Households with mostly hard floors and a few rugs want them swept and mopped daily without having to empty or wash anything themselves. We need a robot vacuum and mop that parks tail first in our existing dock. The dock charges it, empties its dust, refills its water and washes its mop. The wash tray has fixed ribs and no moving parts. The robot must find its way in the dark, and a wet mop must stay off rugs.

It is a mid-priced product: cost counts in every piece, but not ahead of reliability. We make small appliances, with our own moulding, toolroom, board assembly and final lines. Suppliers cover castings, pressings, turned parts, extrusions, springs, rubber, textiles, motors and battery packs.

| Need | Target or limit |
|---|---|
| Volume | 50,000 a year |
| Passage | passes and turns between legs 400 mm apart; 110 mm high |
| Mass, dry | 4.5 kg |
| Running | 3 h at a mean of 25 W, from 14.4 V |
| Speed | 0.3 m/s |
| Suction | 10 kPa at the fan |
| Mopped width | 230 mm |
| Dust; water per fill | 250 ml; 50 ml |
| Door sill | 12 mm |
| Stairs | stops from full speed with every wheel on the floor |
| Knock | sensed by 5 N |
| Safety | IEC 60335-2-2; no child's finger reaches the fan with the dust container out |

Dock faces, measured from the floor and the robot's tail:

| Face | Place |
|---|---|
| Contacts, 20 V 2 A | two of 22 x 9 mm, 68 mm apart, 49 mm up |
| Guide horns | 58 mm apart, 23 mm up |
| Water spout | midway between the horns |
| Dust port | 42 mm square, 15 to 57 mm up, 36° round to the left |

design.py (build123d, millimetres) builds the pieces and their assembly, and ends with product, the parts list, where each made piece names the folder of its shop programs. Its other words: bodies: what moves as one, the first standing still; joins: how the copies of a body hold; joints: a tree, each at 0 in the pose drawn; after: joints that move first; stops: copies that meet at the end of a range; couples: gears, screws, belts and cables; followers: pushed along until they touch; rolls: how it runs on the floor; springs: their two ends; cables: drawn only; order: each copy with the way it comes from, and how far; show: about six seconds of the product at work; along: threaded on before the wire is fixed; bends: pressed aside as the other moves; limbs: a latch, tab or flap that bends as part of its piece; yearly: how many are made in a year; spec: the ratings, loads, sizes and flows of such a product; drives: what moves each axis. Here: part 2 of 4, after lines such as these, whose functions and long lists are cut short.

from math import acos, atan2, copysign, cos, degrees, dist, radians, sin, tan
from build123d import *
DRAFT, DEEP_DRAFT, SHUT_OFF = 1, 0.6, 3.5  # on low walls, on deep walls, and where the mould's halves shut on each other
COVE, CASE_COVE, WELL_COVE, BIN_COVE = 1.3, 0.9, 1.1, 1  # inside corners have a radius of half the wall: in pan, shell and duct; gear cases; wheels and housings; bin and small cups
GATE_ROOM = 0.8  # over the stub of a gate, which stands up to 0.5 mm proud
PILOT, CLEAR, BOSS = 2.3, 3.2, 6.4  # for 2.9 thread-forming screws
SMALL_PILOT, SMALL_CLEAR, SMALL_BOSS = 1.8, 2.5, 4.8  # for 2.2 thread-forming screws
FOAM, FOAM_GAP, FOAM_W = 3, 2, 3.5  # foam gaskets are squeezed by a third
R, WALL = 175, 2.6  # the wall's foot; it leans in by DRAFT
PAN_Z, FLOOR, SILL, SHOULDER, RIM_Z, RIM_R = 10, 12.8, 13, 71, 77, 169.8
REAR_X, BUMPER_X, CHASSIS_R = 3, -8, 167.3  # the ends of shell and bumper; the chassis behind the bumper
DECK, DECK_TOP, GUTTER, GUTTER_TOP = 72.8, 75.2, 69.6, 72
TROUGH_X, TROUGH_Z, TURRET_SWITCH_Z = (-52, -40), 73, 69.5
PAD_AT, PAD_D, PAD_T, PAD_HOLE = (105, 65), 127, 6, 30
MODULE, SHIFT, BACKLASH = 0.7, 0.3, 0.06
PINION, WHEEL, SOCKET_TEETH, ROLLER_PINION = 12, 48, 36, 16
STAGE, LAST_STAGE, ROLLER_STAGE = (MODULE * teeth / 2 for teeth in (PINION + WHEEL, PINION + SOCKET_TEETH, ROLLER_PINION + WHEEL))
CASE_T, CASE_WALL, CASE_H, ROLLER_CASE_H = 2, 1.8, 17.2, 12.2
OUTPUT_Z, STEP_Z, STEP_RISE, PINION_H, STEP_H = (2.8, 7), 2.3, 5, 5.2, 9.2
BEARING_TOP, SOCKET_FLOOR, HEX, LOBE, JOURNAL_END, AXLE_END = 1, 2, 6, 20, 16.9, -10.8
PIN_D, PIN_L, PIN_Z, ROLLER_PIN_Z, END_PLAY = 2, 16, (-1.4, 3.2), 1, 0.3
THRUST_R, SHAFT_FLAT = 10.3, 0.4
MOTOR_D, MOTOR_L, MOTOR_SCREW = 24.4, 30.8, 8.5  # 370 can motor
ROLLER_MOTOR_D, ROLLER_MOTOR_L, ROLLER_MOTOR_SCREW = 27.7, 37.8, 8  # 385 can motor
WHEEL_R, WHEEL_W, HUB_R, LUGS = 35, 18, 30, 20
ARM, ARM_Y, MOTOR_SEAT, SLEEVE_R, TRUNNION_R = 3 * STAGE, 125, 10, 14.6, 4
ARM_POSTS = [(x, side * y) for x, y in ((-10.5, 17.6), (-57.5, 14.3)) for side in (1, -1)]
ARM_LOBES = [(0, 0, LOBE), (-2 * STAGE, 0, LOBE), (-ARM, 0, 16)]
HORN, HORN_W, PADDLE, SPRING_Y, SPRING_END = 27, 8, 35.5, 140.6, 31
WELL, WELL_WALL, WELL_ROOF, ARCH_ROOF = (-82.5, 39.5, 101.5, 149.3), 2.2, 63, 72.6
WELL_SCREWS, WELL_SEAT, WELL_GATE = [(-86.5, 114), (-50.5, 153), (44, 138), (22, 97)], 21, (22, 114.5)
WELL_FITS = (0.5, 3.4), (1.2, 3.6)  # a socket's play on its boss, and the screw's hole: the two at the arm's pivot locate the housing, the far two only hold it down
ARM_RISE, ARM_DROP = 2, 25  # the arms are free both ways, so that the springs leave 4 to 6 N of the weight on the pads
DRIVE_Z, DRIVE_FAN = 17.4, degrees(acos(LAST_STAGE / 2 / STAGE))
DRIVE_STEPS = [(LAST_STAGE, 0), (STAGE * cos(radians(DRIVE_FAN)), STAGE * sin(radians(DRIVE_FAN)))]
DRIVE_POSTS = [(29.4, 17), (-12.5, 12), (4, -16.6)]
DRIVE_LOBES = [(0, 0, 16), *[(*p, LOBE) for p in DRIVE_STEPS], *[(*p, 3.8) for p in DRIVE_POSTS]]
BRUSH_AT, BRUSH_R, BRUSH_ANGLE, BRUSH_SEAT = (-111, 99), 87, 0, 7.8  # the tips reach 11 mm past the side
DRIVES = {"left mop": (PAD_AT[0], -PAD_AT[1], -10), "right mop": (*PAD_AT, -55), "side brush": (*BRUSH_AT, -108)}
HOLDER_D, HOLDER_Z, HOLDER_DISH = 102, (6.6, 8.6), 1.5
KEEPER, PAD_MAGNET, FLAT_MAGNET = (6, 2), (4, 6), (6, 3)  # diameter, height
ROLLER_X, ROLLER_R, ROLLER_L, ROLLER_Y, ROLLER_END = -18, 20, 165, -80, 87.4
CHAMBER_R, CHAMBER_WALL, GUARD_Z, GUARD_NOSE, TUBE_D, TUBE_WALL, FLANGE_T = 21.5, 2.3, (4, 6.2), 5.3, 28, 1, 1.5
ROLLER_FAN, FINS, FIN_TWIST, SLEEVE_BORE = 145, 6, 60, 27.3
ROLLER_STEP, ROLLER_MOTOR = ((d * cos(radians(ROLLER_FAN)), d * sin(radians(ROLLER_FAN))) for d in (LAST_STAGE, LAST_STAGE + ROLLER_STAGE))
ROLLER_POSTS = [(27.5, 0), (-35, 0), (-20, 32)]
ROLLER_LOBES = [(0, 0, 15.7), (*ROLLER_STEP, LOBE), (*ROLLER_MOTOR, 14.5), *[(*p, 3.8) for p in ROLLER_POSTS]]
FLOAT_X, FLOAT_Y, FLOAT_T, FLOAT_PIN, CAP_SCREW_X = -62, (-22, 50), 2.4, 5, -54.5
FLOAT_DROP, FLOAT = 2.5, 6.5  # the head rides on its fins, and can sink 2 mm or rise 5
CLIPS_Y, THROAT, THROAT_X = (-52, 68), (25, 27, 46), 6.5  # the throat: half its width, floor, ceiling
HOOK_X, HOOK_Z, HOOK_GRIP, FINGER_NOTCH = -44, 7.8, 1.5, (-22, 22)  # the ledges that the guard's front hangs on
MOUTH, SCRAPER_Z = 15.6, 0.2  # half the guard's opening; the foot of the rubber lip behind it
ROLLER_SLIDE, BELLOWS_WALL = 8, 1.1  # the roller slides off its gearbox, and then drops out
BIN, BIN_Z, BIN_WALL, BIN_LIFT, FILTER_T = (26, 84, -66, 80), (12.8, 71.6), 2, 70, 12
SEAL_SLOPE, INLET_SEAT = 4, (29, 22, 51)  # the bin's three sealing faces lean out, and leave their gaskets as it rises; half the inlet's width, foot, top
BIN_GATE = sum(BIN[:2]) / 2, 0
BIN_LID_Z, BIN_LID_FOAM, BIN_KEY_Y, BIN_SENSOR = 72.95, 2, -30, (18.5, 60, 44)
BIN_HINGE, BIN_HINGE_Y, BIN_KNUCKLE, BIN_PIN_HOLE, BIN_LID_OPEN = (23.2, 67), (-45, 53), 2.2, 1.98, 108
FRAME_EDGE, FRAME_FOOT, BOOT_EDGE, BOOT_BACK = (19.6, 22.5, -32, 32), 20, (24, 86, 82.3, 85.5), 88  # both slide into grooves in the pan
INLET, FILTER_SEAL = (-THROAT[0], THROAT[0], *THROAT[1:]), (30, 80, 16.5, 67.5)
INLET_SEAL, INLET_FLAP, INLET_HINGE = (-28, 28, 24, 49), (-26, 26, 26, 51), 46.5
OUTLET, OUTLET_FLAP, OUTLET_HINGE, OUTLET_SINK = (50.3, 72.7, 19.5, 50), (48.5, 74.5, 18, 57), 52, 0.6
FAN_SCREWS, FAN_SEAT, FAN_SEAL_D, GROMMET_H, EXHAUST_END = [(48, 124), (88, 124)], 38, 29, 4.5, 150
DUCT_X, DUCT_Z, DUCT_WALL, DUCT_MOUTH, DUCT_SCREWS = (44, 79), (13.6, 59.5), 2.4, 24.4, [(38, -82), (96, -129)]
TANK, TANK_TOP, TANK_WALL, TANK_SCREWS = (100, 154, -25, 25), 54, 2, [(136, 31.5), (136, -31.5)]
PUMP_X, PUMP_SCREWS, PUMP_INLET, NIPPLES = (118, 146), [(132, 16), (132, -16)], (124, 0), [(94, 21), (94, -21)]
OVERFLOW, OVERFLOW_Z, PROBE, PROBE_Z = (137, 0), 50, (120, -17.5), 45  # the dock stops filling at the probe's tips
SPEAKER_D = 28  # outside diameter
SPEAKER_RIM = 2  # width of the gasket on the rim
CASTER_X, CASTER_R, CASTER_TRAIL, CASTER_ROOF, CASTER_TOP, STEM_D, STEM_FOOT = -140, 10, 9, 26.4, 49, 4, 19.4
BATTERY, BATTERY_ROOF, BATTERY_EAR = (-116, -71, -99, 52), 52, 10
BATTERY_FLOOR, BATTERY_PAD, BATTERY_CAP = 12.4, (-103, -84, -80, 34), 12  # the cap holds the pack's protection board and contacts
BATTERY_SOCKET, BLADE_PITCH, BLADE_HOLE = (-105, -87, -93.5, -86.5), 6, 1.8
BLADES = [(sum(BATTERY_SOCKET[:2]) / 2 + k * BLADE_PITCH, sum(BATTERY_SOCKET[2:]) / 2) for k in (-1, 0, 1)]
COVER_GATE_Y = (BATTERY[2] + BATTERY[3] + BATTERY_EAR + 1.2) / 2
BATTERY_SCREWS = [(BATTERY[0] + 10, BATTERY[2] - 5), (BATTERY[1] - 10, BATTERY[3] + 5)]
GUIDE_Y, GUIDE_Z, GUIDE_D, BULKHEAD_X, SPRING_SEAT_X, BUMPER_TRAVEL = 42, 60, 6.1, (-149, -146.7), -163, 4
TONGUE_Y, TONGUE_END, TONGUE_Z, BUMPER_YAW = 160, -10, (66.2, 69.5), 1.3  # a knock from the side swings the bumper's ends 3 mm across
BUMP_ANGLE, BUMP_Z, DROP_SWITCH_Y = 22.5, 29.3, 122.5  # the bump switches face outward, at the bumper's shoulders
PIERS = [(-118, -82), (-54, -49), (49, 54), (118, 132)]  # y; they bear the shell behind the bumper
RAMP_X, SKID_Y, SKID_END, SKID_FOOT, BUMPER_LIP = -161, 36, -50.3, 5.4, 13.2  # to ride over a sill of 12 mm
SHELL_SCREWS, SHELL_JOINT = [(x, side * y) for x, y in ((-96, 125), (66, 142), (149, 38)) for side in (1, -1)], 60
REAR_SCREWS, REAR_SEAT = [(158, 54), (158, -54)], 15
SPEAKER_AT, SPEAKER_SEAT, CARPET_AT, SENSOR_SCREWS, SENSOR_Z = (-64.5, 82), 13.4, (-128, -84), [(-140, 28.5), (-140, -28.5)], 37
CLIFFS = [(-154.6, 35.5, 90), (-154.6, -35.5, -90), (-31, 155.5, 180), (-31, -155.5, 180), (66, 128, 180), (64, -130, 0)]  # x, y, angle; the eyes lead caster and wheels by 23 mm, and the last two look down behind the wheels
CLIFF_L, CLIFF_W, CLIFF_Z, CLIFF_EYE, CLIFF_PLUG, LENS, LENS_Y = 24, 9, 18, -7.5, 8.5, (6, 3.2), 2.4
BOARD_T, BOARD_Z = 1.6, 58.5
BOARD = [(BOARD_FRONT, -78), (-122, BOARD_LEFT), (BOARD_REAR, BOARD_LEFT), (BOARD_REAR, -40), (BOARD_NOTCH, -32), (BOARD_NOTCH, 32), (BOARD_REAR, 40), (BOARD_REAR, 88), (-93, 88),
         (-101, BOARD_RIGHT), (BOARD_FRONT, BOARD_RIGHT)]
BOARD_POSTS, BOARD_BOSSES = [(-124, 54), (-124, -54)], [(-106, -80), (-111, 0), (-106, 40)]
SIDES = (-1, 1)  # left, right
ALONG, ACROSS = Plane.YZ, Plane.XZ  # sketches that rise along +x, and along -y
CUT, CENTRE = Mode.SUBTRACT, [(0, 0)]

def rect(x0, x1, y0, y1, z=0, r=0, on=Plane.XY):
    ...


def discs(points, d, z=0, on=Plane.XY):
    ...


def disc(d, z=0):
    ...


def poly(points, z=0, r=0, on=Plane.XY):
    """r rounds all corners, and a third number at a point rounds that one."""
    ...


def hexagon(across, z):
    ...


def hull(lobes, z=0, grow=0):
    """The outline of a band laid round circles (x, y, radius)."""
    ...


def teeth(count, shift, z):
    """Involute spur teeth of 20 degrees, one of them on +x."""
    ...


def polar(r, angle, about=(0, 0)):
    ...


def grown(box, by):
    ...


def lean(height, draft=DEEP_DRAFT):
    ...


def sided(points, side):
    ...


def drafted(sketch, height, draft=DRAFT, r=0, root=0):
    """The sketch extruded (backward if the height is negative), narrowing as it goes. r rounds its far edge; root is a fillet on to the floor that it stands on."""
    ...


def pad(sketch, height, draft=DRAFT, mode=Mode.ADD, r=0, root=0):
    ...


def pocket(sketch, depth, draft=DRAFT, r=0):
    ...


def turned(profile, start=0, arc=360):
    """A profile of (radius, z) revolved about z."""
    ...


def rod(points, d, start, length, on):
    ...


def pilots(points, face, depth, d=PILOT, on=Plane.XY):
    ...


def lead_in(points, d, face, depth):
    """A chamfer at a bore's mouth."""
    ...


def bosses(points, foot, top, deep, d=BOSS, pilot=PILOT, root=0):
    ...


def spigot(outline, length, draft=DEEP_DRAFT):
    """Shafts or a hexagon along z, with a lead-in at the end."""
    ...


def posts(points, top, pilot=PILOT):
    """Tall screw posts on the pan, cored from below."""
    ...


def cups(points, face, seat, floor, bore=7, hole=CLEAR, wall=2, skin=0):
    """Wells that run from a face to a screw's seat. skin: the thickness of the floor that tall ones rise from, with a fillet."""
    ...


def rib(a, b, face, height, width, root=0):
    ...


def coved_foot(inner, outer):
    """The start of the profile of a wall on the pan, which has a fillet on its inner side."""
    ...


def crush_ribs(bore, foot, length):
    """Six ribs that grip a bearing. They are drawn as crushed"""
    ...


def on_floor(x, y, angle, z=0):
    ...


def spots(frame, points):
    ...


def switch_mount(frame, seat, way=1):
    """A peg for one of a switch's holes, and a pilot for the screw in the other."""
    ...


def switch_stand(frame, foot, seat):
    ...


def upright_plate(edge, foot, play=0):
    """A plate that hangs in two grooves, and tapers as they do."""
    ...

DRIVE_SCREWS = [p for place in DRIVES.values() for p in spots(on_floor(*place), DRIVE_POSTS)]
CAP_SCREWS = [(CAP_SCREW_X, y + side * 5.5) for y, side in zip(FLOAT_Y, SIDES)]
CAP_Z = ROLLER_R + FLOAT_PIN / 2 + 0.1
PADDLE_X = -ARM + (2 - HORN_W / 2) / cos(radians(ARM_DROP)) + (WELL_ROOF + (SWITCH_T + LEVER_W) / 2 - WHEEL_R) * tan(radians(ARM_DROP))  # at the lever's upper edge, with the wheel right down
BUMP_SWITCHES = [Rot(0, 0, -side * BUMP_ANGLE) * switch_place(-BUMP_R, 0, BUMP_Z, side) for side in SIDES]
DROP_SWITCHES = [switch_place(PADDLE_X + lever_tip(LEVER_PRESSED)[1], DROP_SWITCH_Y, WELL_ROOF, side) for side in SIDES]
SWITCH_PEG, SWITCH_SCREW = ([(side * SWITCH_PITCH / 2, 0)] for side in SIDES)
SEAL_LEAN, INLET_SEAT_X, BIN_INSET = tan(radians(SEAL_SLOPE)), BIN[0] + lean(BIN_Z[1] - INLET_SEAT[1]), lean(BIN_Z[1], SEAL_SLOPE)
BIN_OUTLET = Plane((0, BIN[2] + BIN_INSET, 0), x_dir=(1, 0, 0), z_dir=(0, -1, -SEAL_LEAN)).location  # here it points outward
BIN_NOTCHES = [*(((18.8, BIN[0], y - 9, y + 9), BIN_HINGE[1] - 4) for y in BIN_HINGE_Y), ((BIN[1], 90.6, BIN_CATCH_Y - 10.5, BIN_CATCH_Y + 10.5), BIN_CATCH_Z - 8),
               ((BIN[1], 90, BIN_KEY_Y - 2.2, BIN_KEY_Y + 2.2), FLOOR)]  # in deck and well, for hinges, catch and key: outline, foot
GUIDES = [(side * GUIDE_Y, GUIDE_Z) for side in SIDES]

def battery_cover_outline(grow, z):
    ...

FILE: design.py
def make_base_pan():
    bin_well, roller_front, roller_rear = grown(BIN, 4.2), ROLLER_X - 29, ROLLER_X + 30
    tongue_stop = TONGUE_END + BUMPER_TRAVEL / 2 + CHASSIS_R * sin(radians(BUMPER_YAW))
    front, back, inner, outer = BULKHEAD_X[0] - 0.46, BULKHEAD_X[1] + 0.46, GUIDE_Y + 7, GUIDE_Y + 9.8
    bulkhead = [(front, GUIDE_Y - 7.5), (back, GUIDE_Y - 7.5), (back, outer, COVE + 1), (-157.4, outer), (-157.4, inner), (front, inner, COVE)]
    with BuildPart() as pan:
        add(turned([(0, PAN_Z), (R - 1.2, PAN_Z), (R, PAN_Z + 1), (R, FLOOR), (0, FLOOR)], 180))
        pocket(rect(-200, REAR_X, -200, 200) - disc(2 * CHASSIS_R), 20, 0)  # room for the bumper
        # Walls behind the bumper, and lips that locate the shell
        wall = [*coved_foot(CHASSIS_R - 2.8, CHASSIS_R), (CHASSIS_R - 0.6, GUTTER - 0.1), (CHASSIS_R - 2.2, GUTTER - 0.1)]
        for pier in PIERS:
            add(turned(wall, 90, 180) & drafted(rect(-180, 0, *pier, FLOOR - 1), 60, DEEP_DRAFT))
        add(turned([(CHASSIS_R - 2.8, FLOOR), (CHASSIS_R, FLOOR), (CHASSIS_R - 0.1, FLOOR + 2.8), (CHASSIS_R - 2.1, FLOOR + 2.8)], 130, 100))
        for side in SIDES:
            add(turned(wall, side * 90 - 20, 40) & drafted(rect(-16, 20, -180, 180, FLOOR - 1), 60, DEEP_DRAFT))
            pocket(rect(-20, tongue_stop, side * TONGUE_Y, side * 170, TONGUE_Z[0] + 0.3), 4, 0)
            add(turned([(169.7, FLOOR), (171.9, FLOOR), (171.7, FLOOR + 2.8), (169.9, FLOOR + 2.8)], side * 66 - 16, 32))
            pad(poly(sided(bulkhead, side)[::side], FLOOR), GUIDE_Z + 7 - FLOOR, DEEP_DRAFT, root=COVE)
        add(turned([(CHASSIS_R - 5, FLOOR), (CHASSIS_R - 1, FLOOR), (CHASSIS_R - 1, FLOOR + 2.8), (CHASSIS_R - 2.1, FLOOR + 2.8)], 161.5, 37))
        # The nose's ramp, and two skids ahead of the roller's guard
        pocket(poly([(RAMP_X, PAN_Z), (-CHASSIS_R - 0.2, FLOOR - 0.2), (-CHASSIS_R - 0.2, PAN_Z)], 60, on=ACROSS), -120, 0)
        skid = drafted(poly([(-69, PAN_Z), (SKID_END - SKID_FOOT, GUARD_Z[0] + 1), (-46, GUARD_Z[0] + 1), (-46, PAN_Z)], 60, on=ACROSS), -120, 0)
        for y in (SKID_Y, -SKID_Y):
            add(skid & drafted(rect(-70, SKID_END, y - 1, y + 1, PAN_Z), -6))
        # The bumper's guides drop into these slots; the chamfers push their springs back
        add(rod(GUIDES, GUIDE_D + 0.2, BULKHEAD_X[0] - 1, 5, ALONG), mode=CUT)
        for y, z in GUIDES:
            half = GUIDE_D / 2 + 0.1 + lean(8)
            pocket(rect(BULKHEAD_X[0] - 1, BULKHEAD_X[1] + 1, y - half, y + half, z + 8), -8, DEEP_DRAFT)
            pocket(poly([(BULKHEAD_X[0] - 0.5, z + 4.3), (BULKHEAD_X[1] - 0.5, z + 7.5), (BULKHEAD_X[0] - 0.5, z + 7.5)], -y - 7.2, on=ACROSS), 14.4, 0)
        for frame in BUMP_SWITCHES:
            switch_stand(frame, FLOOR, BUMP_Z)
        # Caster dome and socket
        caster = [(CASTER_X, 0)]
        pad(discs(caster, 45, FLOOR), CASTER_ROOF + 2.5 - FLOOR, r=COVE + 2.4, root=COVE)
        pad(discs(caster, 9.6, CASTER_ROOF + 2.5), CASTER_TOP - CASTER_ROOF - 2.5, DEEP_DRAFT, root=COVE)
        pocket(discs(caster, 40.5, PAN_Z), CASTER_ROOF - PAN_Z, r=COVE)
        pilots(caster, CASTER_ROOF, CASTER_TOP - CASTER_ROOF, STEM_D + 0.65)
        # Webs that brace the tall posts and the bulkheads
        strut = [(back - 1.4, -4), (back, -4), (back, -1.3, COVE), (BATTERY[0], -1.3, COVE), (BATTERY[0], -4), (BATTERY[0] + 1.4, -4)]
        for side, tail, pier in zip(SIDES, (DUCT_SCREWS[1], (103, 131.5)), ((-117.5, -116.5), (-109, 125))):
            nose, flank = sided(SHELL_SCREWS[:4:2], side)
            for end in ((17, side * 164.9), tail):
                add(rib(end, flank, FLOOR, 42, 2.6, COVE))
            add(rib(nose, pier, FLOOR, 42, 2.6, COVE) & drafted(disc(2 * CHASSIS_R - 2), 60, 0))
            pad(Pos(0, side * GUIDE_Y) * poly(strut + sided(strut, -1)[::-1], FLOOR), 37, DEEP_DRAFT, root=COVE)
        # Battery pocket, open below
        pad(battery_cover_outline(2.4, FLOOR), 4.2, root=COVE)
        pad(rect(*BATTERY, FLOOR, 4.4), BATTERY_ROOF + 2.4 - FLOOR, DEEP_DRAFT, r=COVE + 2.4)
        pad(discs(BATTERY_SCREWS, BOSS, 16), 7.5, DEEP_DRAFT)
        pocket(battery_cover_outline(0.3, PAN_Z), 4.6)
        pocket(rect(BATTERY[1] - 4, BATTERY[1] - 1.2 + GATE_ROOM, COVER_GATE_Y - 4, COVER_GATE_Y + 4, PAN_Z), 2)
        pocket(rect(*grown(BATTERY, -2.4), FLOOR, 2), BATTERY_ROOF - FLOOR, DEEP_DRAFT, COVE)
        pilots(BATTERY_SCREWS, PAN_Z + 4.6, 8.9)
        pocket(rect(*grown(BATTERY_SOCKET, 0.3), BATTERY_ROOF, 1), 3, 0)
        bosses(BOARD_BOSSES, BATTERY_ROOF + 1, BOARD_Z, 5.5, 5.4, SMALL_PILOT)
        # Roller opening, with its rim, pivots and stop
        for y0, y1 in ((-66, FINGER_NOTCH[0] - 1), (FINGER_NOTCH[1] + 1, 92)):
            pad(rect(roller_rear, roller_rear + 2.6, y0, y1, FLOOR), ROLLER_R - FLOAT_T / 2 - lean(roller_rear + 2.6 - FLOAT_X, FLOAT_DROP) - FLOOR)
        rim = [*coved_foot(roller_front - 2.6, roller_front), (roller_front - 0.1, FLOOR + 4.4), (roller_front - 2.5, FLOOR + 4.4)]
        add(drafted(poly(rim, -100, on=ACROSS), 200, 0) & drafted(rect(roller_front - 5, roller_rear, -64, 98, FLOOR - 1), 6))
        pocket(rect(roller_front, roller_rear, -98, ROLLER_END + ROLLER_SLIDE + 5.2, PAN_Z, 2) + rect(-62, roller_rear, -98, -78, PAN_Z, 2), FLOOR - PAN_Z, 0)
        for (x, y), side in zip(CAP_SCREWS, SIDES):
            pad(rect(FLOAT_X - 5, FLOAT_X + 5.5, y - side * 5.1, y - side * 1.3, FLOOR), CAP_Z - FLOOR)
            add(rod([(FLOAT_X, ROLLER_R)], FLOAT_PIN + 0.2, -y - 6, 12, ACROSS), mode=CUT)
            pocket(rect(FLOAT_X - FLOAT_PIN / 2 - 0.1, FLOAT_X + FLOAT_PIN / 2 + 0.1, y - 6, y + 6, ROLLER_R), 4, 0)
        bosses(CAP_SCREWS, FLOOR, CAP_Z, 9)
        # Wheel openings and the lower halves of the arms' bearings
        for side in SIDES:
            pocket(poly(sided([(-45, 104.3), (37.2, 104.3), (37.2, 146.4), (-59.5, 146.4), (-59.5, 123.8), (-45, 123.8)], side), PAN_Z, 1), 3, 0)
            for y, radius, half in ((WELL[2], SLEEVE_R, 16.9), (WELL[3] - 2.6, TRUNNION_R, 6.4)):
                pad(rect(-ARM - half, -ARM + half, side * y, side * (y + 2.6), FLOOR), WHEEL_R - 0.1 - FLOOR, DEEP_DRAFT)
                add(rod([(-ARM, WHEEL_R)], 2 * radius + 0.25, -side * (y - 1), -side * 5, ACROSS), mode=CUT)
            bosses(sided(WELL_SCREWS, side), FLOOR, WELL_SEAT, 8.5)
        # Bin well with its three ports, and grooves for the inlet frame and the intake boot
        with BuildPart(mode=Mode.PRIVATE) as well:
            (x0, x1, y0, _), groove, half = bin_well, FRAME_EDGE[0] - 2, FRAME_EDGE[3] + 2.2
            plan = [(x0, y0, 8), (x1, y0, 8), (x1, BOOT_BACK, 2), (x0, BOOT_BACK, 2), (x0, half, COVE + 0.7), (groove, half), (groove, -half), (x0, -half, COVE + 0.7)]
            pad(poly(plan, FLOOR), DECK - 0.2 - FLOOR, DEEP_DRAFT, root=COVE)
            pocket(rect(*grown(BIN, 2), DECK, 5.8), FLOOR - DECK, DEEP_DRAFT, COVE)
            for port, foot in (((15, 30, -INLET_SEAT[0] - 1, INLET_SEAT[0] + 1), FRAME_FOOT), ((15, bin_well[0], -INLET_SEAT[0] - 1, INLET_SEAT[0] + 1), FLOOR),
                               ((DUCT_X[0] - 1.6, DUCT_X[1] + 1.6, -80, -60), FLOOR), ((BIN[0] + 0.5, BIN[1] - 0.5, 75, 92), FLOOR), *BIN_NOTCHES):
                pocket(rect(*port, DECK), foot - DECK, DEEP_DRAFT)
            add([upright_plate(FRAME_EDGE, FRAME_FOOT, 0.08), upright_plate(BOOT_EDGE, FLOOR, 0.08)], mode=CUT)
        add(well.part)
        pocket(rect(roller_rear - 5, bin_well[0] - 1.2, *FINGER_NOTCH, PAN_Z, 4), FLOOR - PAN_Z, 0)  # a finger gets behind the guard here
        foot, end = grown(BIN, 0.15 - lean(BIN_Z[1] - FLOOR)), grown(BIN, 0.15 - lean(BIN_Z[1] - FLOOR, SEAL_SLOPE))  # ribs and curbs place the bin against its gaskets
        for y in (BIN[2] + 11, BIN[3] - 12):
            pad(rect(BIN[0] - 2.6, foot[0], y - 1.1, y + 1.1, FLOOR) + rect(foot[1], BIN[1] + 2.6, y - 1.1, y + 1.1, FLOOR), 37, DEEP_DRAFT)
        pad(rect(BIN[0] + 8, BIN[0] + 10.8, BIN[2] - 2.6, end[2], FLOOR) + rect(BIN[0] + 8, BIN[1] - 8, end[3], end[3] + 1.8, FLOOR), 3, SEAL_SLOPE)
        pocket(discs([BIN_GATE], 12, FLOOR), -GATE_ROOM, 45)
        x, y, z = BIN_SENSOR
        pad(hull([(x, y, 2.7), (bin_well[0] - 0.4, y, 2.6)], FLOOR), z - FLOOR, DEEP_DRAFT)
        pilots([(x, y)], z, -6, SMALL_PILOT)
        # Screw wells, bosses and posts
        cups(SHELL_SCREWS, PAN_Z, SHELL_JOINT - 2.4, 2.4, 6.4, skin=FLOOR - PAN_Z)
        cups(DRIVE_SCREWS, PAN_Z, DRIVE_Z - 2.4, 2.4, 6.2, wall=1.8)
        cups(REAR_SCREWS, PAN_Z, REAR_SEAT - 2.4, 2.4, 6.2, wall=1.8)
        posts(BOARD_POSTS, BOARD_Z, SMALL_PILOT)
        posts(TANK_SCREWS, TANK_TOP)
        posts(DUCT_SCREWS, DUCT_Z[1])
        posts(FAN_SCREWS, FAN_SEAT)
        posts(SENSOR_SCREWS, SENSOR_Z)
        pocket(discs([place[:2] for place in DRIVES.values()], 19.6, PAN_Z), 3, 0)
        # The loudspeaker's seat and grille
        pad(discs([SPEAKER_AT], SPEAKER_D + 4, FLOOR) - discs([SPEAKER_AT], SPEAKER_D - 2 * SPEAKER_RIM, FLOOR), 2.4, 0)
        pocket(discs([SPEAKER_AT], SPEAKER_D + 0.4, SPEAKER_SEAT), 2, 0)
        pocket(discs([polar(r, a, SPEAKER_AT) for r, step in ((4.7, 60), (9.7, 30)) for a in range(0, 360, step)], 3, PAN_Z), 3, 0)
        # Water nipples and drain, carpet sensor seat, cliff windows
        pocket(discs([OVERFLOW], 7.6, PAN_Z), 3, 0)
        pad(discs(NIPPLES, 3.4, FLOOR), 7)
        pilots(NIPPLES, PAN_Z, 12, 1.5)
        pad(discs([(TANK[0] + 8, side * 16) for side in SIDES], 6, FLOOR), 0.4, 0)  # the tank's front stands on these
        pad(discs([CARPET_AT], 20, FLOOR), 7)
        pocket(discs([CARPET_AT], 15.6, FLOOR + 7), -7, DEEP_DRAFT)
        pocket(discs([CARPET_AT], 12, PAN_Z), 3, 0)
        for place in CLIFFS:
            frame = on_floor(*place)
            for y in (LENS_Y, -LENS_Y):
                pocket(frame * rect(CLIFF_EYE - LENS[0] / 2, CLIFF_EYE + LENS[0] / 2, y - LENS[1] / 2, y + LENS[1] / 2, PAN_Z, 1), 3, 0)
            pad(frame * rect(-CLIFF_L / 2, -1.6, -0.7, 0.7, FLOOR), CLIFF_Z - 0.1 - FLOOR)  # the screen between lamp and receiver
            pad(frame * rect(-2, 2, CLIFF_W / 2 + 0.1, CLIFF_W / 2 + 1.7, FLOOR), CLIFF_Z + BOARD_T - FLOOR)
        bosses([place[:2] for place in CLIFFS], FLOOR, CLIFF_Z, 6, SMALL_BOSS, SMALL_PILOT)
    return pan.part


def make_battery_cover():
    with BuildPart() as cover:
        pad(battery_cover_outline(0, PAN_Z), 4.5)
        pocket(battery_cover_outline(-1.7, PAN_Z + 4.5), BATTERY_FLOOR - PAN_Z - 4.5)
        cups(BATTERY_SCREWS, PAN_Z, PAN_Z + 2.6, 2, 6, wall=1.6)
    return cover.part


def make_battery_pad():  # presses the pack on to its socket
    with BuildPart() as foam:
        pad(rect(*BATTERY_PAD, 0, 1), FOAM, 0)
    return foam.part


def make_pivot_cap():  # holds a pin of the roller housing down and ends its float
    with BuildPart() as cap:
        pad(rect(FLOAT_X - 5 - CAP_SCREW_X, 4.5, -8.5, 8.5, 0, 1), 2.4, 0)
        pocket(disc(CLEAR), 3, 0)
    return cap.part


def make_cliff_lens():
    with BuildPart() as lens:
        pad(rect(-LENS[0] / 2 - 1, LENS[0] / 2 + 1, -LENS[1] / 2, LENS[1] / 2, 0, 0.5), 1.2, 0)
        pad(rect(-LENS[0] / 2 + 0.1, LENS[0] / 2 - 0.1, -LENS[1] / 2 + 0.1, LENS[1] / 2 - 0.1, 0, 1), -1.6, 0)
    return lens.part


def make_cliff_board():
    with BuildPart() as board:
        pad(rect(-CLIFF_L / 2, CLIFF_L / 2, -CLIFF_W / 2, CLIFF_W / 2), BOARD_T, 0)
        pocket(disc(SMALL_CLEAR), BOARD_T, 0)
    return board.part


def make_main_board():
    with BuildPart() as board:
        pad(poly(BOARD, r=1.5), BOARD_T, 0)
        pocket(discs(BOARD_POSTS + BOARD_BOSSES, SMALL_CLEAR) + discs(BLADES, BLADE_HOLE), BOARD_T, 0)
    return board.part


def make_caster_fork():
    crown = CASTER_ROOF - 3
    with BuildPart() as fork:
        pad(disc(36, crown), 2.4, 0)
        pad(disc(7.5, crown + 2.4), 0.6, 0)  # thrust face
        pad(disc(8, crown), STEM_FOOT - crown)
        pocket(disc(STEM_D - 0.04, STEM_FOOT), CASTER_ROOF - STEM_FOOT, 0)
        for side in SIDES:  # the cheeks are skids, which lift the small wheel on to a sill
            cheek = poly([(-15.2, crown), (-15, PAN_Z + 1), (CASTER_TRAIL - 4, 4.5), (CASTER_TRAIL + 3.4, 4.5), (CASTER_TRAIL + 6, crown)], 20, on=ACROSS)
            add(drafted(cheek, -40, 0) & drafted(rect(-17, 16, side * 6.2, side * 9.2, crown), -20, DEEP_DRAFT))
        add(caster_pin_hole(), mode=CUT)
    return fork.part


def make_caster_stem():
    with BuildPart() as stem:
        pad(disc(7, CASTER_TOP + 0.4), 1.4, 0)
        spigot(disc(STEM_D, CASTER_TOP + 0.4), STEM_FOOT - CASTER_TOP - 0.4, 0)
    return stem.part


def caster_pin_hole():
    return rod([(CASTER_TRAIL, CASTER_R)], 2.94, -50, 100, ACROSS)


def make_caster_wheel():
    half = [(1.7, 6), (3.6, 6), (3.8, 1.2), (6.8, 1.2), (7, 5.6), (8.8, 5.6), (9.7, 3)]
    with BuildPart() as wheel:
        add(turned(half + [(CASTER_R, 0)] + sided(half, -1)[::-1] + [(1.6, 0)]))
    return wheel.part


# Gears and gearboxes

def make_step_gear():
    with BuildPart() as gear:
        extrude(teeth(PINION, SHIFT, 0), PINION_H)
        extrude(teeth(WHEEL, -SHIFT, PINION_H), STEP_H - PINION_H)
        pocket(disc(27, STEP_H) - disc(6.4, STEP_H), -2, 2)
        pocket(disc(PIN_D + 0.2), STEP_H, 0)
        lead_in(CENTRE, PIN_D + 0.2, 0, 0.3)
    return gear.part


def motor_pinion(count, shaft):
    with BuildPart() as pinion:
        extrude(teeth(count, SHIFT, 0), 4.5)
        pocket(disc(shaft - 0.05) - rect(shaft / 2 - SHAFT_FLAT - 0.025, shaft, -shaft, shaft), 4.5, 0)  # keyed by the shaft's flat
        for face, depth in ((0, 0.3), (4.5, -0.3)):
            lead_in(CENTRE, shaft - 0.05, face, depth)
    return pinion.part


def make_motor_pinion():
    return motor_pinion(PINION, 2)


def make_roller_pinion():
    return motor_pinion(ROLLER_PINION, 2.3)


def make_axle_gear():
    low, high = OUTPUT_Z
    with BuildPart() as gear:
        extrude(teeth(WHEEL, -SHIFT, low), high - low)
        pocket(disc(27, high) - disc(7, high), -2.2, 2)
        spigot(disc(5.08, high), JOURNAL_END - high)  # journal in the cover, which takes the end thrust too
        pad(disc(10.4, low), BEARING_TOP - low, 0)
        spigot(disc(8.06, BEARING_TOP), -4.8, 0)  # seat of the 688 bearing
        spigot(hexagon(HEX, BEARING_TOP - 4.8), AXLE_END + 4.8 - BEARING_TOP)
        pilots(CENTRE, AXLE_END, 14.8)
        pilots(CENTRE, JOURNAL_END, -11.4, 2)
    return gear.part


def make_socket_gear():
    low, high = OUTPUT_Z
    with BuildPart() as gear:
        extrude(teeth(SOCKET_TEETH, -SHIFT, low), high - low)
        pocket(disc(19, high) - disc(5.6, high), -2.2, 2)
        pad(disc(12, low), BEARING_TOP - low, 10)
        pad(disc(10.06, BEARING_TOP), -8, 0)  # seat of two 6700 bearings
        pad(disc(10.06, BEARING_TOP - 8), -1, 20)
        pocket(hexagon(HEX + 0.35, BEARING_TOP - 9), SOCKET_FLOOR + 9 - BEARING_TOP, DEEP_DRAFT)
        lead_in(CENTRE, HEX + 0.8, BEARING_TOP - 9, 0.6)
        pilots(CENTRE, SOCKET_FLOOR, high - SOCKET_FLOOR, SMALL_PILOT)
    return gear.part


def gear_tub(lobes, height, screw_posts, post_d):
    pad(hull(lobes, height), -height)
    pocket(hull(lobes, height, -CASE_WALL), CASE_T - height, r=CASE_COVE)
    pad(discs(screw_posts, post_d + 2 * lean(height), CASE_T), height - CASE_T, DEEP_DRAFT)


def bearing_nose(outside, width):
    foot = BEARING_TOP - width
    pad(disc(outside + 4), foot - 1.5, root=CASE_COVE)
    pocket(disc(outside + 0.6, CASE_T), foot - CASE_T, DEEP_DRAFT)
    crush_ribs(outside, foot, width + 0.5)
    pocket(disc(13, foot), -2, 0)


def pin_seat(at, face, end, hole_end):
    """A boss from a face to the gear that it bears, with the pin's blind hole."""
    pad(discs([at], 5.2, face), end - face, 2 if abs(end - face) > 3 else 0)
    pocket(discs([at], PIN_D + 0.02, end), hole_end - end, 0)
    lead_in([at], PIN_D, end, copysign(0.3, hole_end - end))


def case_pin_seats(steps):
    pad(discs(steps[:1], 5.2), PIN_Z[0] - 1.2)
    for k, at in enumerate(steps):
        pin_seat(at, CASE_T, STEP_Z + k * STEP_RISE - 0.1, PIN_Z[k])


def cover_pin_seats(steps, height=CASE_H, pins=PIN_Z):
    pad(discs(steps[-1:], 5.2, height + CASE_T), pins[-1] + PIN_L + END_PLAY + 1.2 - height - CASE_T)
    for k, at in enumerate(steps):
        pin_seat(at, height, STEP_Z + k * STEP_RISE + STEP_H + END_PLAY, pins[k] + PIN_L + END_PLAY)


def thrust_post(angle, height):
    """Keeps a socket gear and its bearings from being pushed in."""
    pad(discs([polar(THRUST_R, angle)], 3.6, height), OUTPUT_Z[1] + END_PLAY - height)


def over_pinion(at, height):
    """Room in a cover for the stub of a motor pinion's gate."""
    pocket(discs([at], 9, height), GATE_ROOM - END_PLAY, 45)


def motor_holes(at, z, boss, screws, angle, hole):
    pocket(discs([at], boss + 0.1, z), CASE_T, 0)
    pocket(discs([polar(side * screws, angle, at) for side in SIDES], hole, z), CASE_T, 0)


ARM_STEPS = [(-STAGE, 0), (-2 * STAGE, 0)]


def make_left_arm_case():
    motor, seat, wall = [(-ARM, 0)], MOTOR_SEAT + CASE_T, ARM_LOBES[2][2] - CASE_WALL - 0.05
    cove = [(wall - 1, seat - 0.5), (wall - 1, seat), (wall, seat, CASE_COVE), (wall, seat + 1), (wall + 0.5, seat + 1), (wall + 0.5, seat - 0.5)]  # between the motor's seat and the wall
    with BuildPart() as case:
        gear_tub(ARM_LOBES, CASE_H, ARM_POSTS, SMALL_BOSS)
        pad(discs(motor, MOTOR_D + 4.6, CASE_T), MOTOR_SEAT, root=CASE_COVE)  # the motor's sleeve, which is the inner trunnion too
        pad(discs(motor, 2 * SLEEVE_R + 1.4), WELL[2] + 2.9 - ARM_Y, 0.8)
        pad(discs(motor, 2 * SLEEVE_R, WELL[2] + 2.9 - ARM_Y), -3)
        pocket(discs(motor, MOTOR_D + 0.95, WELL[2] - 0.1 - ARM_Y), MOTOR_SEAT + ARM_Y + 0.1 - WELL[2], DEEP_DRAFT, CASE_COVE)
        add(Pos(-ARM, 0) * turned(cove, 100, 160))
        motor_holes(motor[0], MOTOR_SEAT, 6.4, MOTOR_SCREW, 90, 3.2)
        bearing_nose(16, 5)
        case_pin_seats(ARM_STEPS)
        pilots(ARM_POSTS, CASE_H, -8.5, SMALL_PILOT)
        pad(rect(-ARM - HORN_W / 2, -ARM + HORN_W / 2, 14.6, HORN + 6, CASE_H), -3, 0)
        pad(rect(-ARM - HORN_W / 2 - 0.4, -ARM - HORN_W / 2 + 2.1, 14.6, PADDLE, CASE_H), -13, DEEP_DRAFT)  # the paddle that presses the drop switch
        pocket(discs([(-ARM + 1, HORN)], 2.4, CASE_H), -3, 0)
    return case.part


def make_right_arm_case():
    with BuildPart() as case:
        add(mirror(make_left_arm_case(), Plane.XZ, mode=Mode.PRIVATE))
    return case.part


def make_arm_cover():
    motor, top = [(-ARM, 0)], CASE_H + CASE_T
    with BuildPart() as cover:
        pad(hull(ARM_LOBES, CASE_H), CASE_T, 0)
        cover_pin_seats(ARM_STEPS)
        pad(disc(9, CASE_H), -5.2)
        pocket(disc(5.26, CASE_H - 5.2), 5.2, DEEP_DRAFT)
        lead_in(CENTRE, 5.26, CASE_H - 5.2, 0.5)
        pad(discs(motor, 11, top), WELL[3] - 2.9 - ARM_Y - top)
        spigot(discs(motor, 2 * TRUNNION_R, WELL[3] - 2.9 - ARM_Y), 2.9)  # outer trunnion
        pocket(discs(motor, 4.5, CASE_H), 5.2)
        over_pinion(motor[0], CASE_H)
        pocket(discs(ARM_POSTS, SMALL_CLEAR, CASE_H), CASE_T, 0)
    return cover.part


def make_gear_case():
    with BuildPart() as case:
        gear_tub(DRIVE_LOBES, CASE_H, DRIVE_POSTS, 6)
        bearing_nose(15, 8)
        case_pin_seats(DRIVE_STEPS)
        pilots(DRIVE_POSTS, 0, 8)
        pilots(DRIVE_POSTS, CASE_H, -8.2)
    return case.part


def make_gear_lid():
    with BuildPart() as lid:
        pad(hull(DRIVE_LOBES, CASE_H), CASE_T, 0)
        cover_pin_seats(DRIVE_STEPS)
        thrust_post(225, CASE_H)
        motor_holes((0, 0), CASE_H, 6.4, MOTOR_SCREW, DRIVE_FAN + 90, 3.2)
        pocket(discs(DRIVE_POSTS, CLEAR, CASE_H), CASE_T, 0)
    return lid.part


def make_roller_case():
    with BuildPart() as case:
        gear_tub(ROLLER_LOBES, ROLLER_CASE_H, ROLLER_POSTS, 6)
        bearing_nose(15, 8)
        pin_seat(ROLLER_STEP, CASE_T, STEP_Z - 0.1, ROLLER_PIN_Z)
        motor_holes(ROLLER_MOTOR, 0, 10, ROLLER_MOTOR_SCREW, ROLLER_FAN + 90, 2.8)
        pilots(ROLLER_POSTS[:2], ROLLER_CASE_H, -ROLLER_CASE_H, CLEAR + 0.2)
        pilots(ROLLER_POSTS[2:], ROLLER_CASE_H, -9.5)
    return case.part


def make_roller_cover():
    with BuildPart() as cover:
        pad(hull(ROLLER_LOBES, ROLLER_CASE_H), CASE_T, 0)
        cover_pin_seats([ROLLER_STEP], ROLLER_CASE_H, [ROLLER_PIN_Z])
        thrust_post(ROLLER_FAN + 180, ROLLER_CASE_H)
        over_pinion(ROLLER_MOTOR, ROLLER_CASE_H)
        pocket(discs(ROLLER_POSTS, CLEAR, ROLLER_CASE_H), CASE_T, 0)
    return cover.part


# Wheels, in the arm's frame

WHEEL_MID, WHEEL_WEB = -1 - WHEEL_W / 2, BEARING_TOP - 12.2


def hub_rim(inner):
    ends = WHEEL_MID - WHEEL_W / 2, WHEEL_MID + WHEEL_W / 2
    return [(inner + 0.2, ends[0]), (HUB_R - 0.2, ends[0]), (HUB_R, WHEEL_MID - 1.5), (HUB_R + 0.8, WHEEL_MID), (HUB_R, WHEEL_MID + 1.5), (HUB_R - 0.2, ends[1]), (inner + 0.2, ends[1]), (inner, WHEEL_WEB)]

def make_wheel_hub():
    with BuildPart() as hub:
        add(turned(hub_rim(HUB_R - 2.4)))
        pad(disc(2 * HUB_R - 3, WHEEL_WEB), -2.2, 0)
        fillet(hub.faces().filter_by(Plane.XY).sort_by(Axis.Z)[1:3].edges(), WELL_COVE)
        pad(disc(10.6, WHEEL_WEB), BEARING_TOP - 5 - WHEEL_WEB, root=WELL_COVE)
        for angle in range(0, 360, 60):
            pad(Rot(0, 0, angle) * rect(5, HUB_R - 1.5, -0.8, 0.8, WHEEL_WEB - 2.2), -4.4)
        pocket(hexagon(HEX + 0.2, BEARING_TOP - 5), WHEEL_WEB + 5 - BEARING_TOP, DEEP_DRAFT)
        pocket(disc(CLEAR, WHEEL_WEB), -3, 0)
    return hub.part


def make_tyre():
    rim, base = hub_rim(0)[1:6], WHEEL_R - 2.2
    with BuildPart() as tyre:
        add(turned(rim + [(base - 0.3, rim[-1][1]), (base, WHEEL_MID), (base - 0.3, rim[0][1])]))
        for side in SIDES:  # two staggered rows of lugs
            rows = [Rot(0, 0, 90 + (k + (side > 0) / 2) * 360 / LUGS) * (rect(base - 1.4, WHEEL_R + 1, -3, 3, WHEEL_MID) & disc(2 * WHEEL_R, WHEEL_MID)) for k in range(LUGS)]
            pad(Sketch(rows), side * WHEEL_W / 2, 2)
    return tyre.part


def make_left_wheel_housing():
    x0, x1, y0, y1 = WELL[0], WELL[1], -WELL[2], -WELL[3]
    arch, corner = (-31, 31, y0 - 26, y0), 4.2

    def outline(inset, z):
        inner, outer = corner - inset, 7.5 - inset
        return poly([(x0 + inset, y0 - inset, inner), (x0 + inset, y1 + inset, outer), (x1 - inset, y1 + inset, outer), (x1 - inset, y0 - inset, inner)], z)

    ears = list(zip((sided(WELL_SCREWS[:2], -1), sided(WELL_SCREWS[2:], -1)), WELL_FITS))
    with BuildPart() as housing:
        pad(outline(0, FLOOR), WELL_ROOF - FLOOR, DEEP_DRAFT, r=WELL_COVE + WELL_WALL)
        pad(rect(*arch, FLOOR, corner), ARCH_ROOF - FLOOR, DEEP_DRAFT, r=WELL_COVE + WELL_WALL)
        root = drafted(rect(*grown(arch, -lean(WELL_ROOF - FLOOR)), WELL_ROOF, corner), 2, DEEP_DRAFT, root=WELL_COVE)
        add(root & drafted(rect(-40, 40, y0 - corner - 1, y1), 70, 0))
        for places, (play, _) in ears:
            pad(discs(places, BOSS + play + 3.7, FLOOR), WELL_SEAT + 2.2 - FLOOR)
        pocket(outline(WELL_WALL, FLOOR), WELL_ROOF - 2.4 - FLOOR, DEEP_DRAFT, WELL_COVE)
        pocket(rect(*grown(arch, -WELL_WALL), FLOOR, corner - WELL_WALL), ARCH_ROOF - 1.7 - FLOOR, DEEP_DRAFT, WELL_COVE)
        for places, (play, hole) in ears:
            pocket(discs(places, BOSS + play, FLOOR), WELL_SEAT - FLOOR)
            pocket(discs(places, hole, WELL_SEAT), 3, 0)
        add(arm_bearings(-1), mode=CUT)
        pocket(rect(-14, 14, y0 - 3.5, y0 - 23, ARCH_ROOF, 2), -3, 0)  # the tyre rises into this window
        slot = rect(-ARM - 6, SPRING_END, -SPRING_Y - 5, -SPRING_Y + 5, WELL_ROOF) + rect(-ARM - 6, PADDLE_X - 1, -SPRING_Y, -SPRING_Y + 12.4, WELL_ROOF)
        pocket(slot, -2.4 - WELL_COVE, 0)  # for spring, horn and paddle
        pocket(discs([(SPRING_END + 3, -SPRING_Y)], 2.4, WELL_ROOF), -2.4, 0)
        pad(rect(-1.2, 1.2, -129, -135, WELL_ROOF - 2.4), WHEEL_R + ARM * sin(radians(ARM_RISE)) + LOBE - 0.1 - WELL_ROOF + 2.4)  # the arm's upper stop
        pad(discs(spots(DROP_SWITCHES[0], SWITCH_SCREW), 4.2, WELL_ROOF - 2.4), -3.6)
        switch_mount(DROP_SWITCHES[0], WELL_ROOF)
    return housing.part


def arm_bearings(side):
    """The two notches in a wheel housing that close over the arm's trunnions, each out to the open."""
    cuts = []
    for start, end, radius, half in ((WELL[2] + 4, WELL[2] - 40, SLEEVE_R, 17.1), (WELL[3] - 4, WELL[3] + 40, TRUNNION_R, 6.6)):
        slot = drafted(rect(-ARM - half, -ARM + half, side * start, side * end, FLOOR), WHEEL_R - FLOOR, DEEP_DRAFT)
        cuts.append(slot + rod([(-ARM, WHEEL_R)], 2 * radius + 0.25, -side * start, side * (start - end), ACROSS))
    return cuts


def make_right_wheel_housing():
    with BuildPart() as housing:
        add(mirror(make_left_wheel_housing(), Plane.XZ, mode=Mode.PRIVATE))
    return housing.part


def coil(outer, wire, length):
    """The room that a spring takes. Its coils and hooks are left to the coiler"""
    with BuildPart() as spring:
        pad(disc(outer) - disc(outer - 2 * wire), length, 0)
    return spring.part


WHEEL_SPRING = dict(wire=1.1, outer=8.4, active_coils=40, free_length=58, fitted_length=SPRING_END + ARM - HORN_W / 2, ends="hooks")  # 26 N, which is 11 N at the tyre
BUMPER_SPRING = dict(wire=0.6, outer=9.6, active_coils=9, free_length=20, fitted_length=BULKHEAD_X[0] - SPRING_SEAT_X, ends="closed")  # 1 N; the bumper trips at 3.5 N or less
TURRET_SPRING = dict(wire=0.35, outer=4, active_coils=10, free_length=15, fitted_length=TROUGH_X[1] - TROUGH_X[0], ends="closed")  # 0.8 N; the turret trips at 3 N


def make_wheel_spring():
    return coil(WHEEL_SPRING["outer"], WHEEL_SPRING["wire"], WHEEL_SPRING["fitted_length"])


def make_bumper_spring():
    return coil(BUMPER_SPRING["outer"], BUMPER_SPRING["wire"], BUMPER_SPRING["fitted_length"])


def make_turret_spring():
    return coil(TURRET_SPRING["outer"], TURRET_SPRING["wire"], TURRET_SPRING["fitted_length"])


# Roller, side brush and pad holders

ROLLER_SCREWS = [(ROLLER_X + x, ROLLER_R + z) for x, z in ROLLER_POSTS[:2]]
CLIP_X = CHAMBER_R + CHAMBER_WALL + 1.6  # the ledge that the guard's clips catch, from the roller's axis
CLIP_GRIP, CLIP_RAMP = 0.8, tan(radians(35))


def chamber(radius, end, foot):
    """Round over the roller, and straight from its axis down to the foot."""
    roof = rod([(ROLLER_X, ROLLER_R)], 2 * radius, 100, -200, ACROSS) & drafted(rect(-60, 20, -100, end, ROLLER_R), 30)
    skirt = rect(ROLLER_X - radius, ROLLER_X + radius, -100, end, ROLLER_R)
    if radius > CHAMBER_R:
        return roof + drafted(skirt, foot - ROLLER_R, DEEP_DRAFT)
    return roof + drafted(rect(*grown((ROLLER_X - radius, ROLLER_X + radius, -100, end), lean(ROLLER_R - foot)), foot), ROLLER_R - foot, DEEP_DRAFT)


def throat():
    half, floor, ceiling = THROAT
    sections = rect(-half + 1.5, half - 1.5, floor + 1.5, ROLLER_R + CHAMBER_R - 0.6, ROLLER_X, 2, ALONG), rect(-half, half, floor, ceiling, THROAT_X, 2, ALONG)
    return Solid.make_loft([s.wire() for s in sections], ruled=True)


def over_ledge(y):
    """The room over a ledge for the guard's hooks, which widens upward for the mould."""
    return drafted(rect(HOOK_X, HOOK_X + 3, y - 3.5, y + 3.5, HOOK_Z), ROLLER_R - HOOK_Z, -SHUT_OFF)


def make_roller_housing():
    half, _, ceiling = THROAT
    outer, low = CHAMBER_R + CHAMBER_WALL, ROLLER_R - FLOAT_T / 2
    with BuildPart() as housing:
        add(chamber(outer, ROLLER_END + CHAMBER_WALL, GUARD_Z[1]))
        hood = poly([(ROLLER_X - 3, ROLLER_R), (THROAT_X, ROLLER_R), (THROAT_X, ceiling + 2.3), (ROLLER_X - 3, ROLLER_R + outer - 0.9)], 40, on=ACROSS)
        add(drafted(hood, -80, 0) & drafted(rect(-40, 20, -half - 2.6, half + 2.6, ROLLER_R), 40))
        pad(rect(ROLLER_X, ROLLER_X + CLIP_X, ROLLER_Y, ROLLER_END + 4, low), FLOAT_T, 0)
        for y in CLIPS_Y:  # cheeks keep the guard's clips, and with them the roller, from sliding along
            for side in SIDES:
                pad(rect(ROLLER_X, ROLLER_X + CLIP_X + 2, y + side * 4.2, y + side * 8, low, 1), FLOAT_T, 0)
            add(drafted(rect(HOOK_X + 1.95, ROLLER_X, y - 6, y + 6, GUARD_Z[1]), ROLLER_R - GUARD_Z[1], DEEP_DRAFT) & over_ledge(y))
            pad(rect(HOOK_X, ROLLER_X, y - 3.5, y + 3.5, GUARD_Z[1]), HOOK_Z - GUARD_Z[1], 0)  # a ledge for each of its hooks
        pad(rect(FLOAT_X - 3, ROLLER_X, *FLOAT_Y, low, 1), FLOAT_T, 0)  # the arm that it floats on
        fillet([housing.edges().sort_by_distance((ROLLER_X - outer, sum(FLOAT_Y) / 2, z))[0] for z in (low, low + FLOAT_T)], WELL_COVE)
        add(rod([(FLOAT_X, ROLLER_R)], FLOAT_PIN, -FLOAT_Y[0] + 4, FLOAT_Y[0] - FLOAT_Y[1] - 8, ACROSS))
        for y in (-38, 42):  # it rests on these
            pad(rect(ROLLER_X, ROLLER_X + 33, y - 4, y + 4, low, 1), FLOAT_T, 0)
        pad(rect(ROLLER_SCREWS[1][0], ROLLER_X, ROLLER_Y, ROLLER_Y + 12, low), FLOAT_T, 0)
        add(rod(ROLLER_SCREWS, BOSS, -ROLLER_Y, -12, ACROSS))
        add(chamber(CHAMBER_R, 110, 0), mode=CUT)
        add(throat(), mode=CUT)
        pilots(ROLLER_SCREWS, -ROLLER_Y, -10, on=ACROSS)
        pocket(rect(-100, 100, -120, ROLLER_Y), 60, 0)
    return housing.part


def hook_window(y, top):
    return drafted(rect(HOOK_X - 0.4, HOOK_X + HOOK_GRIP + 0.6, y - 4, y + 4, GUARD_Z[0]), top - GUARD_Z[0])


def over_window(y, top):
    """The room over a clip's window, which narrows upward for the mould; the barb's sides lean with it."""
    return drafted(rect(ROLLER_X + CLIP_X - 2.85, ROLLER_X + CLIP_X + 1.7, y - 4, y + 4, GUARD_Z[1]), top - GUARD_Z[1], SHUT_OFF)


def make_roller_guard():
    low, high = GUARD_Z
    ledge, nose, wall = ROLLER_R + FLOAT_T / 2, HOOK_X - 3.6, ROLLER_X + CHAMBER_R
    inner, outer = (ROLLER_X + CLIP_X + d for d in (0.15, 2))
    barb = [(0.55, 0.05 - 0.55 * CLIP_RAMP), (-CLIP_GRIP, 0.05 + CLIP_GRIP * CLIP_RAMP), (-CLIP_GRIP, 1.1), (0.55, 3)]
    with BuildPart() as guard:
        pad(rect(nose, outer + 0.2, ROLLER_Y + 0.3, ROLLER_END + 6, low, 2), high - low, 0)
        pocket(poly([(nose, low), (nose + 3, low), (nose, GUARD_NOSE)], 100, on=ACROSS), -200, 0)
        pocket(rect(ROLLER_X - MOUTH, ROLLER_X + MOUTH, ROLLER_Y + 2.2, ROLLER_END - 2.4, low, 1), 3, 0)
        add(rod([(ROLLER_X, ROLLER_R)], TUBE_D + 1.2, -ROLLER_Y, -3, ACROSS), mode=CUT)
        pad(rect(wall - 1.5, wall, ROLLER_Y + 6, ROLLER_END - 6, high), 2, 3)  # two ribs take the housing's rear wall between them
        pad(rect(wall + CHAMBER_WALL, wall + CHAMBER_WALL + 1.5, CLIPS_Y[0] + 8, CLIPS_Y[1] - 8, high), 2, 3)
        for y in CLIPS_Y:  # the rear clips let go when that edge is pulled down; the guard then tilts, and slides forward off its hooks
            pad(rect(inner, outer, y - 4, y + 4, high), ledge + 3 - high, DEEP_DRAFT)
            add(drafted(poly([(ROLLER_X + CLIP_X + out, ledge + z) for out, z in barb], -y - 4, on=ACROSS), 8, 0) & over_window(y, ledge + 3))
            pad(rect(HOOK_X - 2.3, HOOK_X + HOOK_GRIP, y - 3.8, y + 3.8, high), HOOK_Z + 1.75 - high)
            pocket(poly([(HOOK_X - 3, HOOK_Z + 0.5), (HOOK_X - 1, HOOK_Z + 2), (HOOK_X - 3, HOOK_Z + 2)], -y - 4, on=ACROSS), 8, 0)  # it passes under the pan's edge
            pocket(rect(inner - 3, inner, y - 4, y + 4, low), high - low, 0)  # windows for the mould
            add(hook_window(y, HOOK_Z + 0.05), mode=CUT)
        pad(rect(ROLLER_X - 6.8, ROLLER_X + 6.8, ROLLER_END + 0.2, ROLLER_END + 2.2, high), 5)  # holds the end cap in
    return guard.part


def make_scraper_strip():  # seals the mouth's rear edge to the floor, and turns grit up into the roller
    x, z = ROLLER_X + MOUTH + 0.4, GUARD_Z[0]
    section = [(x, z), (x + 0.1, SCRAPER_Z), (x + 0.8, SCRAPER_Z), (x + 1.4, z - 1.2), (x + 5.4, z - 0.9), (x + 5.5, z)]
    with BuildPart() as strip:
        add(drafted(poly(section, 100, on=ACROSS), -200, 0) & drafted(rect(x - 1, x + 7, ROLLER_Y + 2.2, ROLLER_END - 2.4, z), -4))
    return strip.part


SLEEVE_Z = (-1 - FLANGE_T, -ROLLER_L + FLANGE_T)  # along the roller, in its gearbox's frame


def make_roller_tube():
    with BuildPart() as tube:
        pad(disc(TUBE_D, SLEEVE_Z[0]) - disc(TUBE_D - 2 * TUBE_WALL, SLEEVE_Z[0]), SLEEVE_Z[1] - SLEEVE_Z[0], 0)
    return tube.part


def make_roller_sleeve():
    middle, half = sum(SLEEVE_Z) / 2, (SLEEVE_Z[0] - SLEEVE_Z[1]) / 2
    with BuildSketch(Plane.XY.offset(middle)) as section:
        Circle(TUBE_D / 2 + 1.5)
        with PolarLocations(TUBE_D / 2, FINS, 30):
            Rectangle(ROLLER_R - TUBE_D / 2, 1.4, align=(Align.MIN, Align.CENTER))
    with BuildPart() as sleeve:  # chevron fins sweep toward the throat; one is always on the floor, and bends under the head's 2 N
        add(Solid.extrude_linear_with_rotation(section.sketch.face(), (0, 0, middle), (0, 0, half), FIN_TWIST))
        add(sleeve.part.mirror(Plane.XY.offset(middle)))
        pocket(disc(SLEEVE_BORE), -ROLLER_L, 0)
    return sleeve.part


def roller_plug(z, way):
    pad(disc(TUBE_D, z), -way * FLANGE_T, 0)
    spigot(disc(TUBE_D - 2 * TUBE_WALL - 0.1, z), way * 8.6)


def make_roller_drive_end():
    z = SLEEVE_Z[0]
    with BuildPart() as end:
        roller_plug(z, -1)
        pocket(disc(21.5, z + FLANGE_T), -8, r=BIN_COVE)
        spigot(hexagon(HEX + 0.15, z - 6.5), FLANGE_T + 6.5)
        pocket(disc(2.8, z - 8.6), 8)
    return end.part


def make_roller_idle_end():
    z = SLEEVE_Z[1]
    with BuildPart() as end:
        roller_plug(z, 1)
        pocket(disc(21.5, z + 8.6) - disc(7, z + 8.6), -8, r=BIN_COVE)
        pad(disc(5, z - FLANGE_T), -0.6, 0)
        pilots(CENTRE, z - FLANGE_T - 0.6, 11)
    return end.part


IDLE_BEARING = -ROLLER_L - 0.6


def make_roller_end_cap():  # shuts the chamber's open end
    wall, r = ROLLER_Y - ROLLER_END, CHAMBER_R - 0.15
    with BuildPart() as cap:
        pad((disc(2 * r, IDLE_BEARING) & rect(-r, r, 0, r, IDLE_BEARING)) + rect(-r, r, GUARD_Z[1] + 0.05 - ROLLER_R, 0, IDLE_BEARING), wall - IDLE_BEARING, 0)
        pad(disc(14.4, wall), IDLE_BEARING - 5.4 - wall)
        pocket(disc(10.5, IDLE_BEARING), -4, DEEP_DRAFT)
        crush_ribs(10, IDLE_BEARING - 4, 4)
        pocket(disc(7.5, IDLE_BEARING - 4), -2, 0)
    return cap.part


BELLOWS_END = FRAME_EDGE[0] + lean(DECK - sum(THROAT[1:]) / 2)


def bellows_tube(inset):
    folds = [(THROAT_X - 2, 0.1), (THROAT_X + 1.5, 0.1), (10.2, 1.8), (12.6, -0.2), (15, 1.8), (17.4, -0.2), (BELLOWS_END, -0.2)]
    return Solid.make_loft([rect(*grown(INLET, g - inset), x, 2 + g - inset, ALONG).wire() for x, g in folds], ruled=True)


def make_bellows():
    with BuildPart() as bellows:
        add(bellows_tube(0))
        pad(rect(*INLET_SEAL, BELLOWS_END, 4, ALONG), -1.4, 0)
        add(bellows_tube(BELLOWS_WALL), mode=CUT)
    return bellows.part


def make_inlet_frame():  # carries the bellows on one face and a gasket on the other
    half, foot, top = INLET_SEAT
    middle, seat = sum(FRAME_EDGE[:2]) / 2, [(INLET_SEAT_X - FOAM_GAP - lean(z - foot, SEAL_SLOPE), z) for z in (foot + 1.5, top - 1)]
    with BuildPart() as frame:
        add(upright_plate(FRAME_EDGE, FRAME_FOOT))
        pad(poly([*seat, (middle, top - 1), (middle, foot + 1.5)], half - 0.5, on=ACROSS), 1 - 2 * half, 0)
        pocket(rect(*grown(INLET, -1), BIN[0], 1, ALONG), -8, DEEP_DRAFT)
    return frame.part


def gasket(outside, width=FOAM_W, thickness=FOAM, r=1):
    with BuildPart() as foam:
        pad(rect(*outside, 0, r) - rect(*grown(outside, -width), 0, 1), thickness, 0)
    return foam.part


def make_inlet_gasket():
    return gasket(INLET_SEAL)


def make_brush_hub():
    top = HOLDER_Z[1] - 0.2
    with BuildPart() as hub:
        pad(disc(26, top - 2), 2, 0)
        pad(disc(26, top - 2) - disc(22, top - 2), -2.4, 0)
        for angle in range(0, 360, 120):  # arms, each a channel for its tuft
            pad(Rot(0, 0, angle) * rect(11.5, 30, -3, 3, top - 4.4), 4.4)
            pocket(Rot(0, 0, angle) * rect(14, 31, -1.3, 1.3, top - 4.4), 2.8, 0)
        spigot(hexagon(HEX + 0.15, top), DRIVE_Z + SOCKET_FLOOR - top)
        pad(disc(9, top), 0.8, 0)
        pocket(disc(4.8, top - 2), BRUSH_SEAT - top + 2, 0)
        pilots(CENTRE, BRUSH_SEAT, 14, SMALL_CLEAR + 0.2)
    return hub.part


def make_bristle_tuft():  # its free slope runs 4 mm below the floor; it is drawn as the floor bends it
    z = HOLDER_Z[1] - 3
    with BuildPart() as tuft:
        pad(rect(-1.3, 1.3, z - 1.2, z + 1.2, 14.2, 0.9, ALONG), 16.8, 0)
        loft([rect(-1.3, 1.3, z - 1.2, z + 1.2, 31, 0.9, ALONG), rect(-2, 2, 0, 1.4, 62, 0.5, ALONG), rect(-3, 3, 0, 0.8, BRUSH_R, 0.3, ALONG)], ruled=True)
    return tuft.part


MAGNET_TOP = DRIVE_Z + SOCKET_FLOOR - KEEPER[1]


def make_pad_holder():
    low, high = HOLDER_Z
    with BuildPart() as holder:
        pad(disc(HOLDER_D, low), high - low, 0)
        with BuildSketch(Plane.XY.offset(low)) as slots:  # the water drips through these
            for angle in range(0, 360, 45):
                SlotArc(Edge.make_circle(45, start_angle=angle, end_angle=angle + 32), 6)
        pocket(slots.sketch, 3, 0)
        pad(disc(PAD_HOLE + 0.9, low), -4.6, root=BIN_COVE)
        pocket(disc(PAD_HOLE - 4, low - 4.6), 4.6 - HOLDER_DISH, r=BIN_COVE)
        pocket(disc(24, high), -HOLDER_DISH, 20)  # clears the gearbox's nose
        spigot(hexagon(HEX + 0.15, high - HOLDER_DISH), MAGNET_TOP - high + HOLDER_DISH)
        pocket(disc(PAD_MAGNET[0] + 0.2, MAGNET_TOP), -PAD_MAGNET[1], DEEP_DRAFT)  # it holds the disc with about 5 N
        pocket(disc(2.8, low - HOLDER_DISH), 4.6)
    return holder.part


# Bin, ducts and tank

def bin_shape(inset, r, foot_r=0):
    (x0, x1, y0, y1), depth = grown(BIN, -inset), BIN_Z[0] + inset - BIN_Z[1]
    body = (drafted(rect(x0, x1, y0 - 9, y1 + 9, BIN_Z[1]), depth, DEEP_DRAFT) & drafted(rect(x0 - 9, x1 + 9, y0, y1, BIN_Z[1]), depth, SEAL_SLOPE)).solid()
    body = body.fillet(r, body.edges().group_by(Axis.Z)[1])
    return body.fillet(foot_r, body.edges().group_by(Axis.Z)[0]) if foot_r else body


def bin_ports():
    """The inlet, the emptying port with its flap's recess, and the filter's window, each out to the open."""
    recess = drafted(rect(*grown(OUTLET_FLAP, 0.4), -BIN[2] - 8, 1.4, ACROSS), 60, 0) & BIN_OUTLET * drafted(rect(0, 100, -20, 100, -OUTLET_SINK), 80, 0)
    return [drafted(rect(*grown(INLET, -1.5), BIN[0] + 4, 2.5, ALONG), -60, 0),
            drafted(rect(*OUTLET, -BIN[2] - 8, 3, ACROSS), 10, 0) + recess,
            drafted(rect(*grown(FILTER_SEAL, -4), -BIN[3] + 8, 3, ACROSS), -60, 0)]


def hinge_holes(d):
    """For the bin lid's two pins, each out to its end of the bin."""
    return [rod([BIN_HINGE], d, -y + side * 9, -side * 70, ACROSS) for y, side in zip(BIN_HINGE_Y, SIDES)]


def lug_room(y, foot):
    """The width of a hinge lug, which narrows downward for the mould."""
    half = 3.8 + lean(BIN_Z[1] - BIN_HINGE[1] - BIN_KNUCKLE, SHUT_OFF)
    return drafted(rect(BIN[0] - 11, BIN[0] + 1.4, y - half, y + half, BIN_Z[1]), foot - BIN_Z[1], SHUT_OFF)


FILTER_FACE, FILTER_BACK = BIN_WALL + FOAM_GAP, BIN_WALL + FOAM_GAP + FILTER_T  # in from the bin's end
BIN_SKIRT, BIN_SKIRT_OUT, BIN_LID_TOP = BIN_Z[1] - 1.6, 1.7, BIN_LID_Z + 2
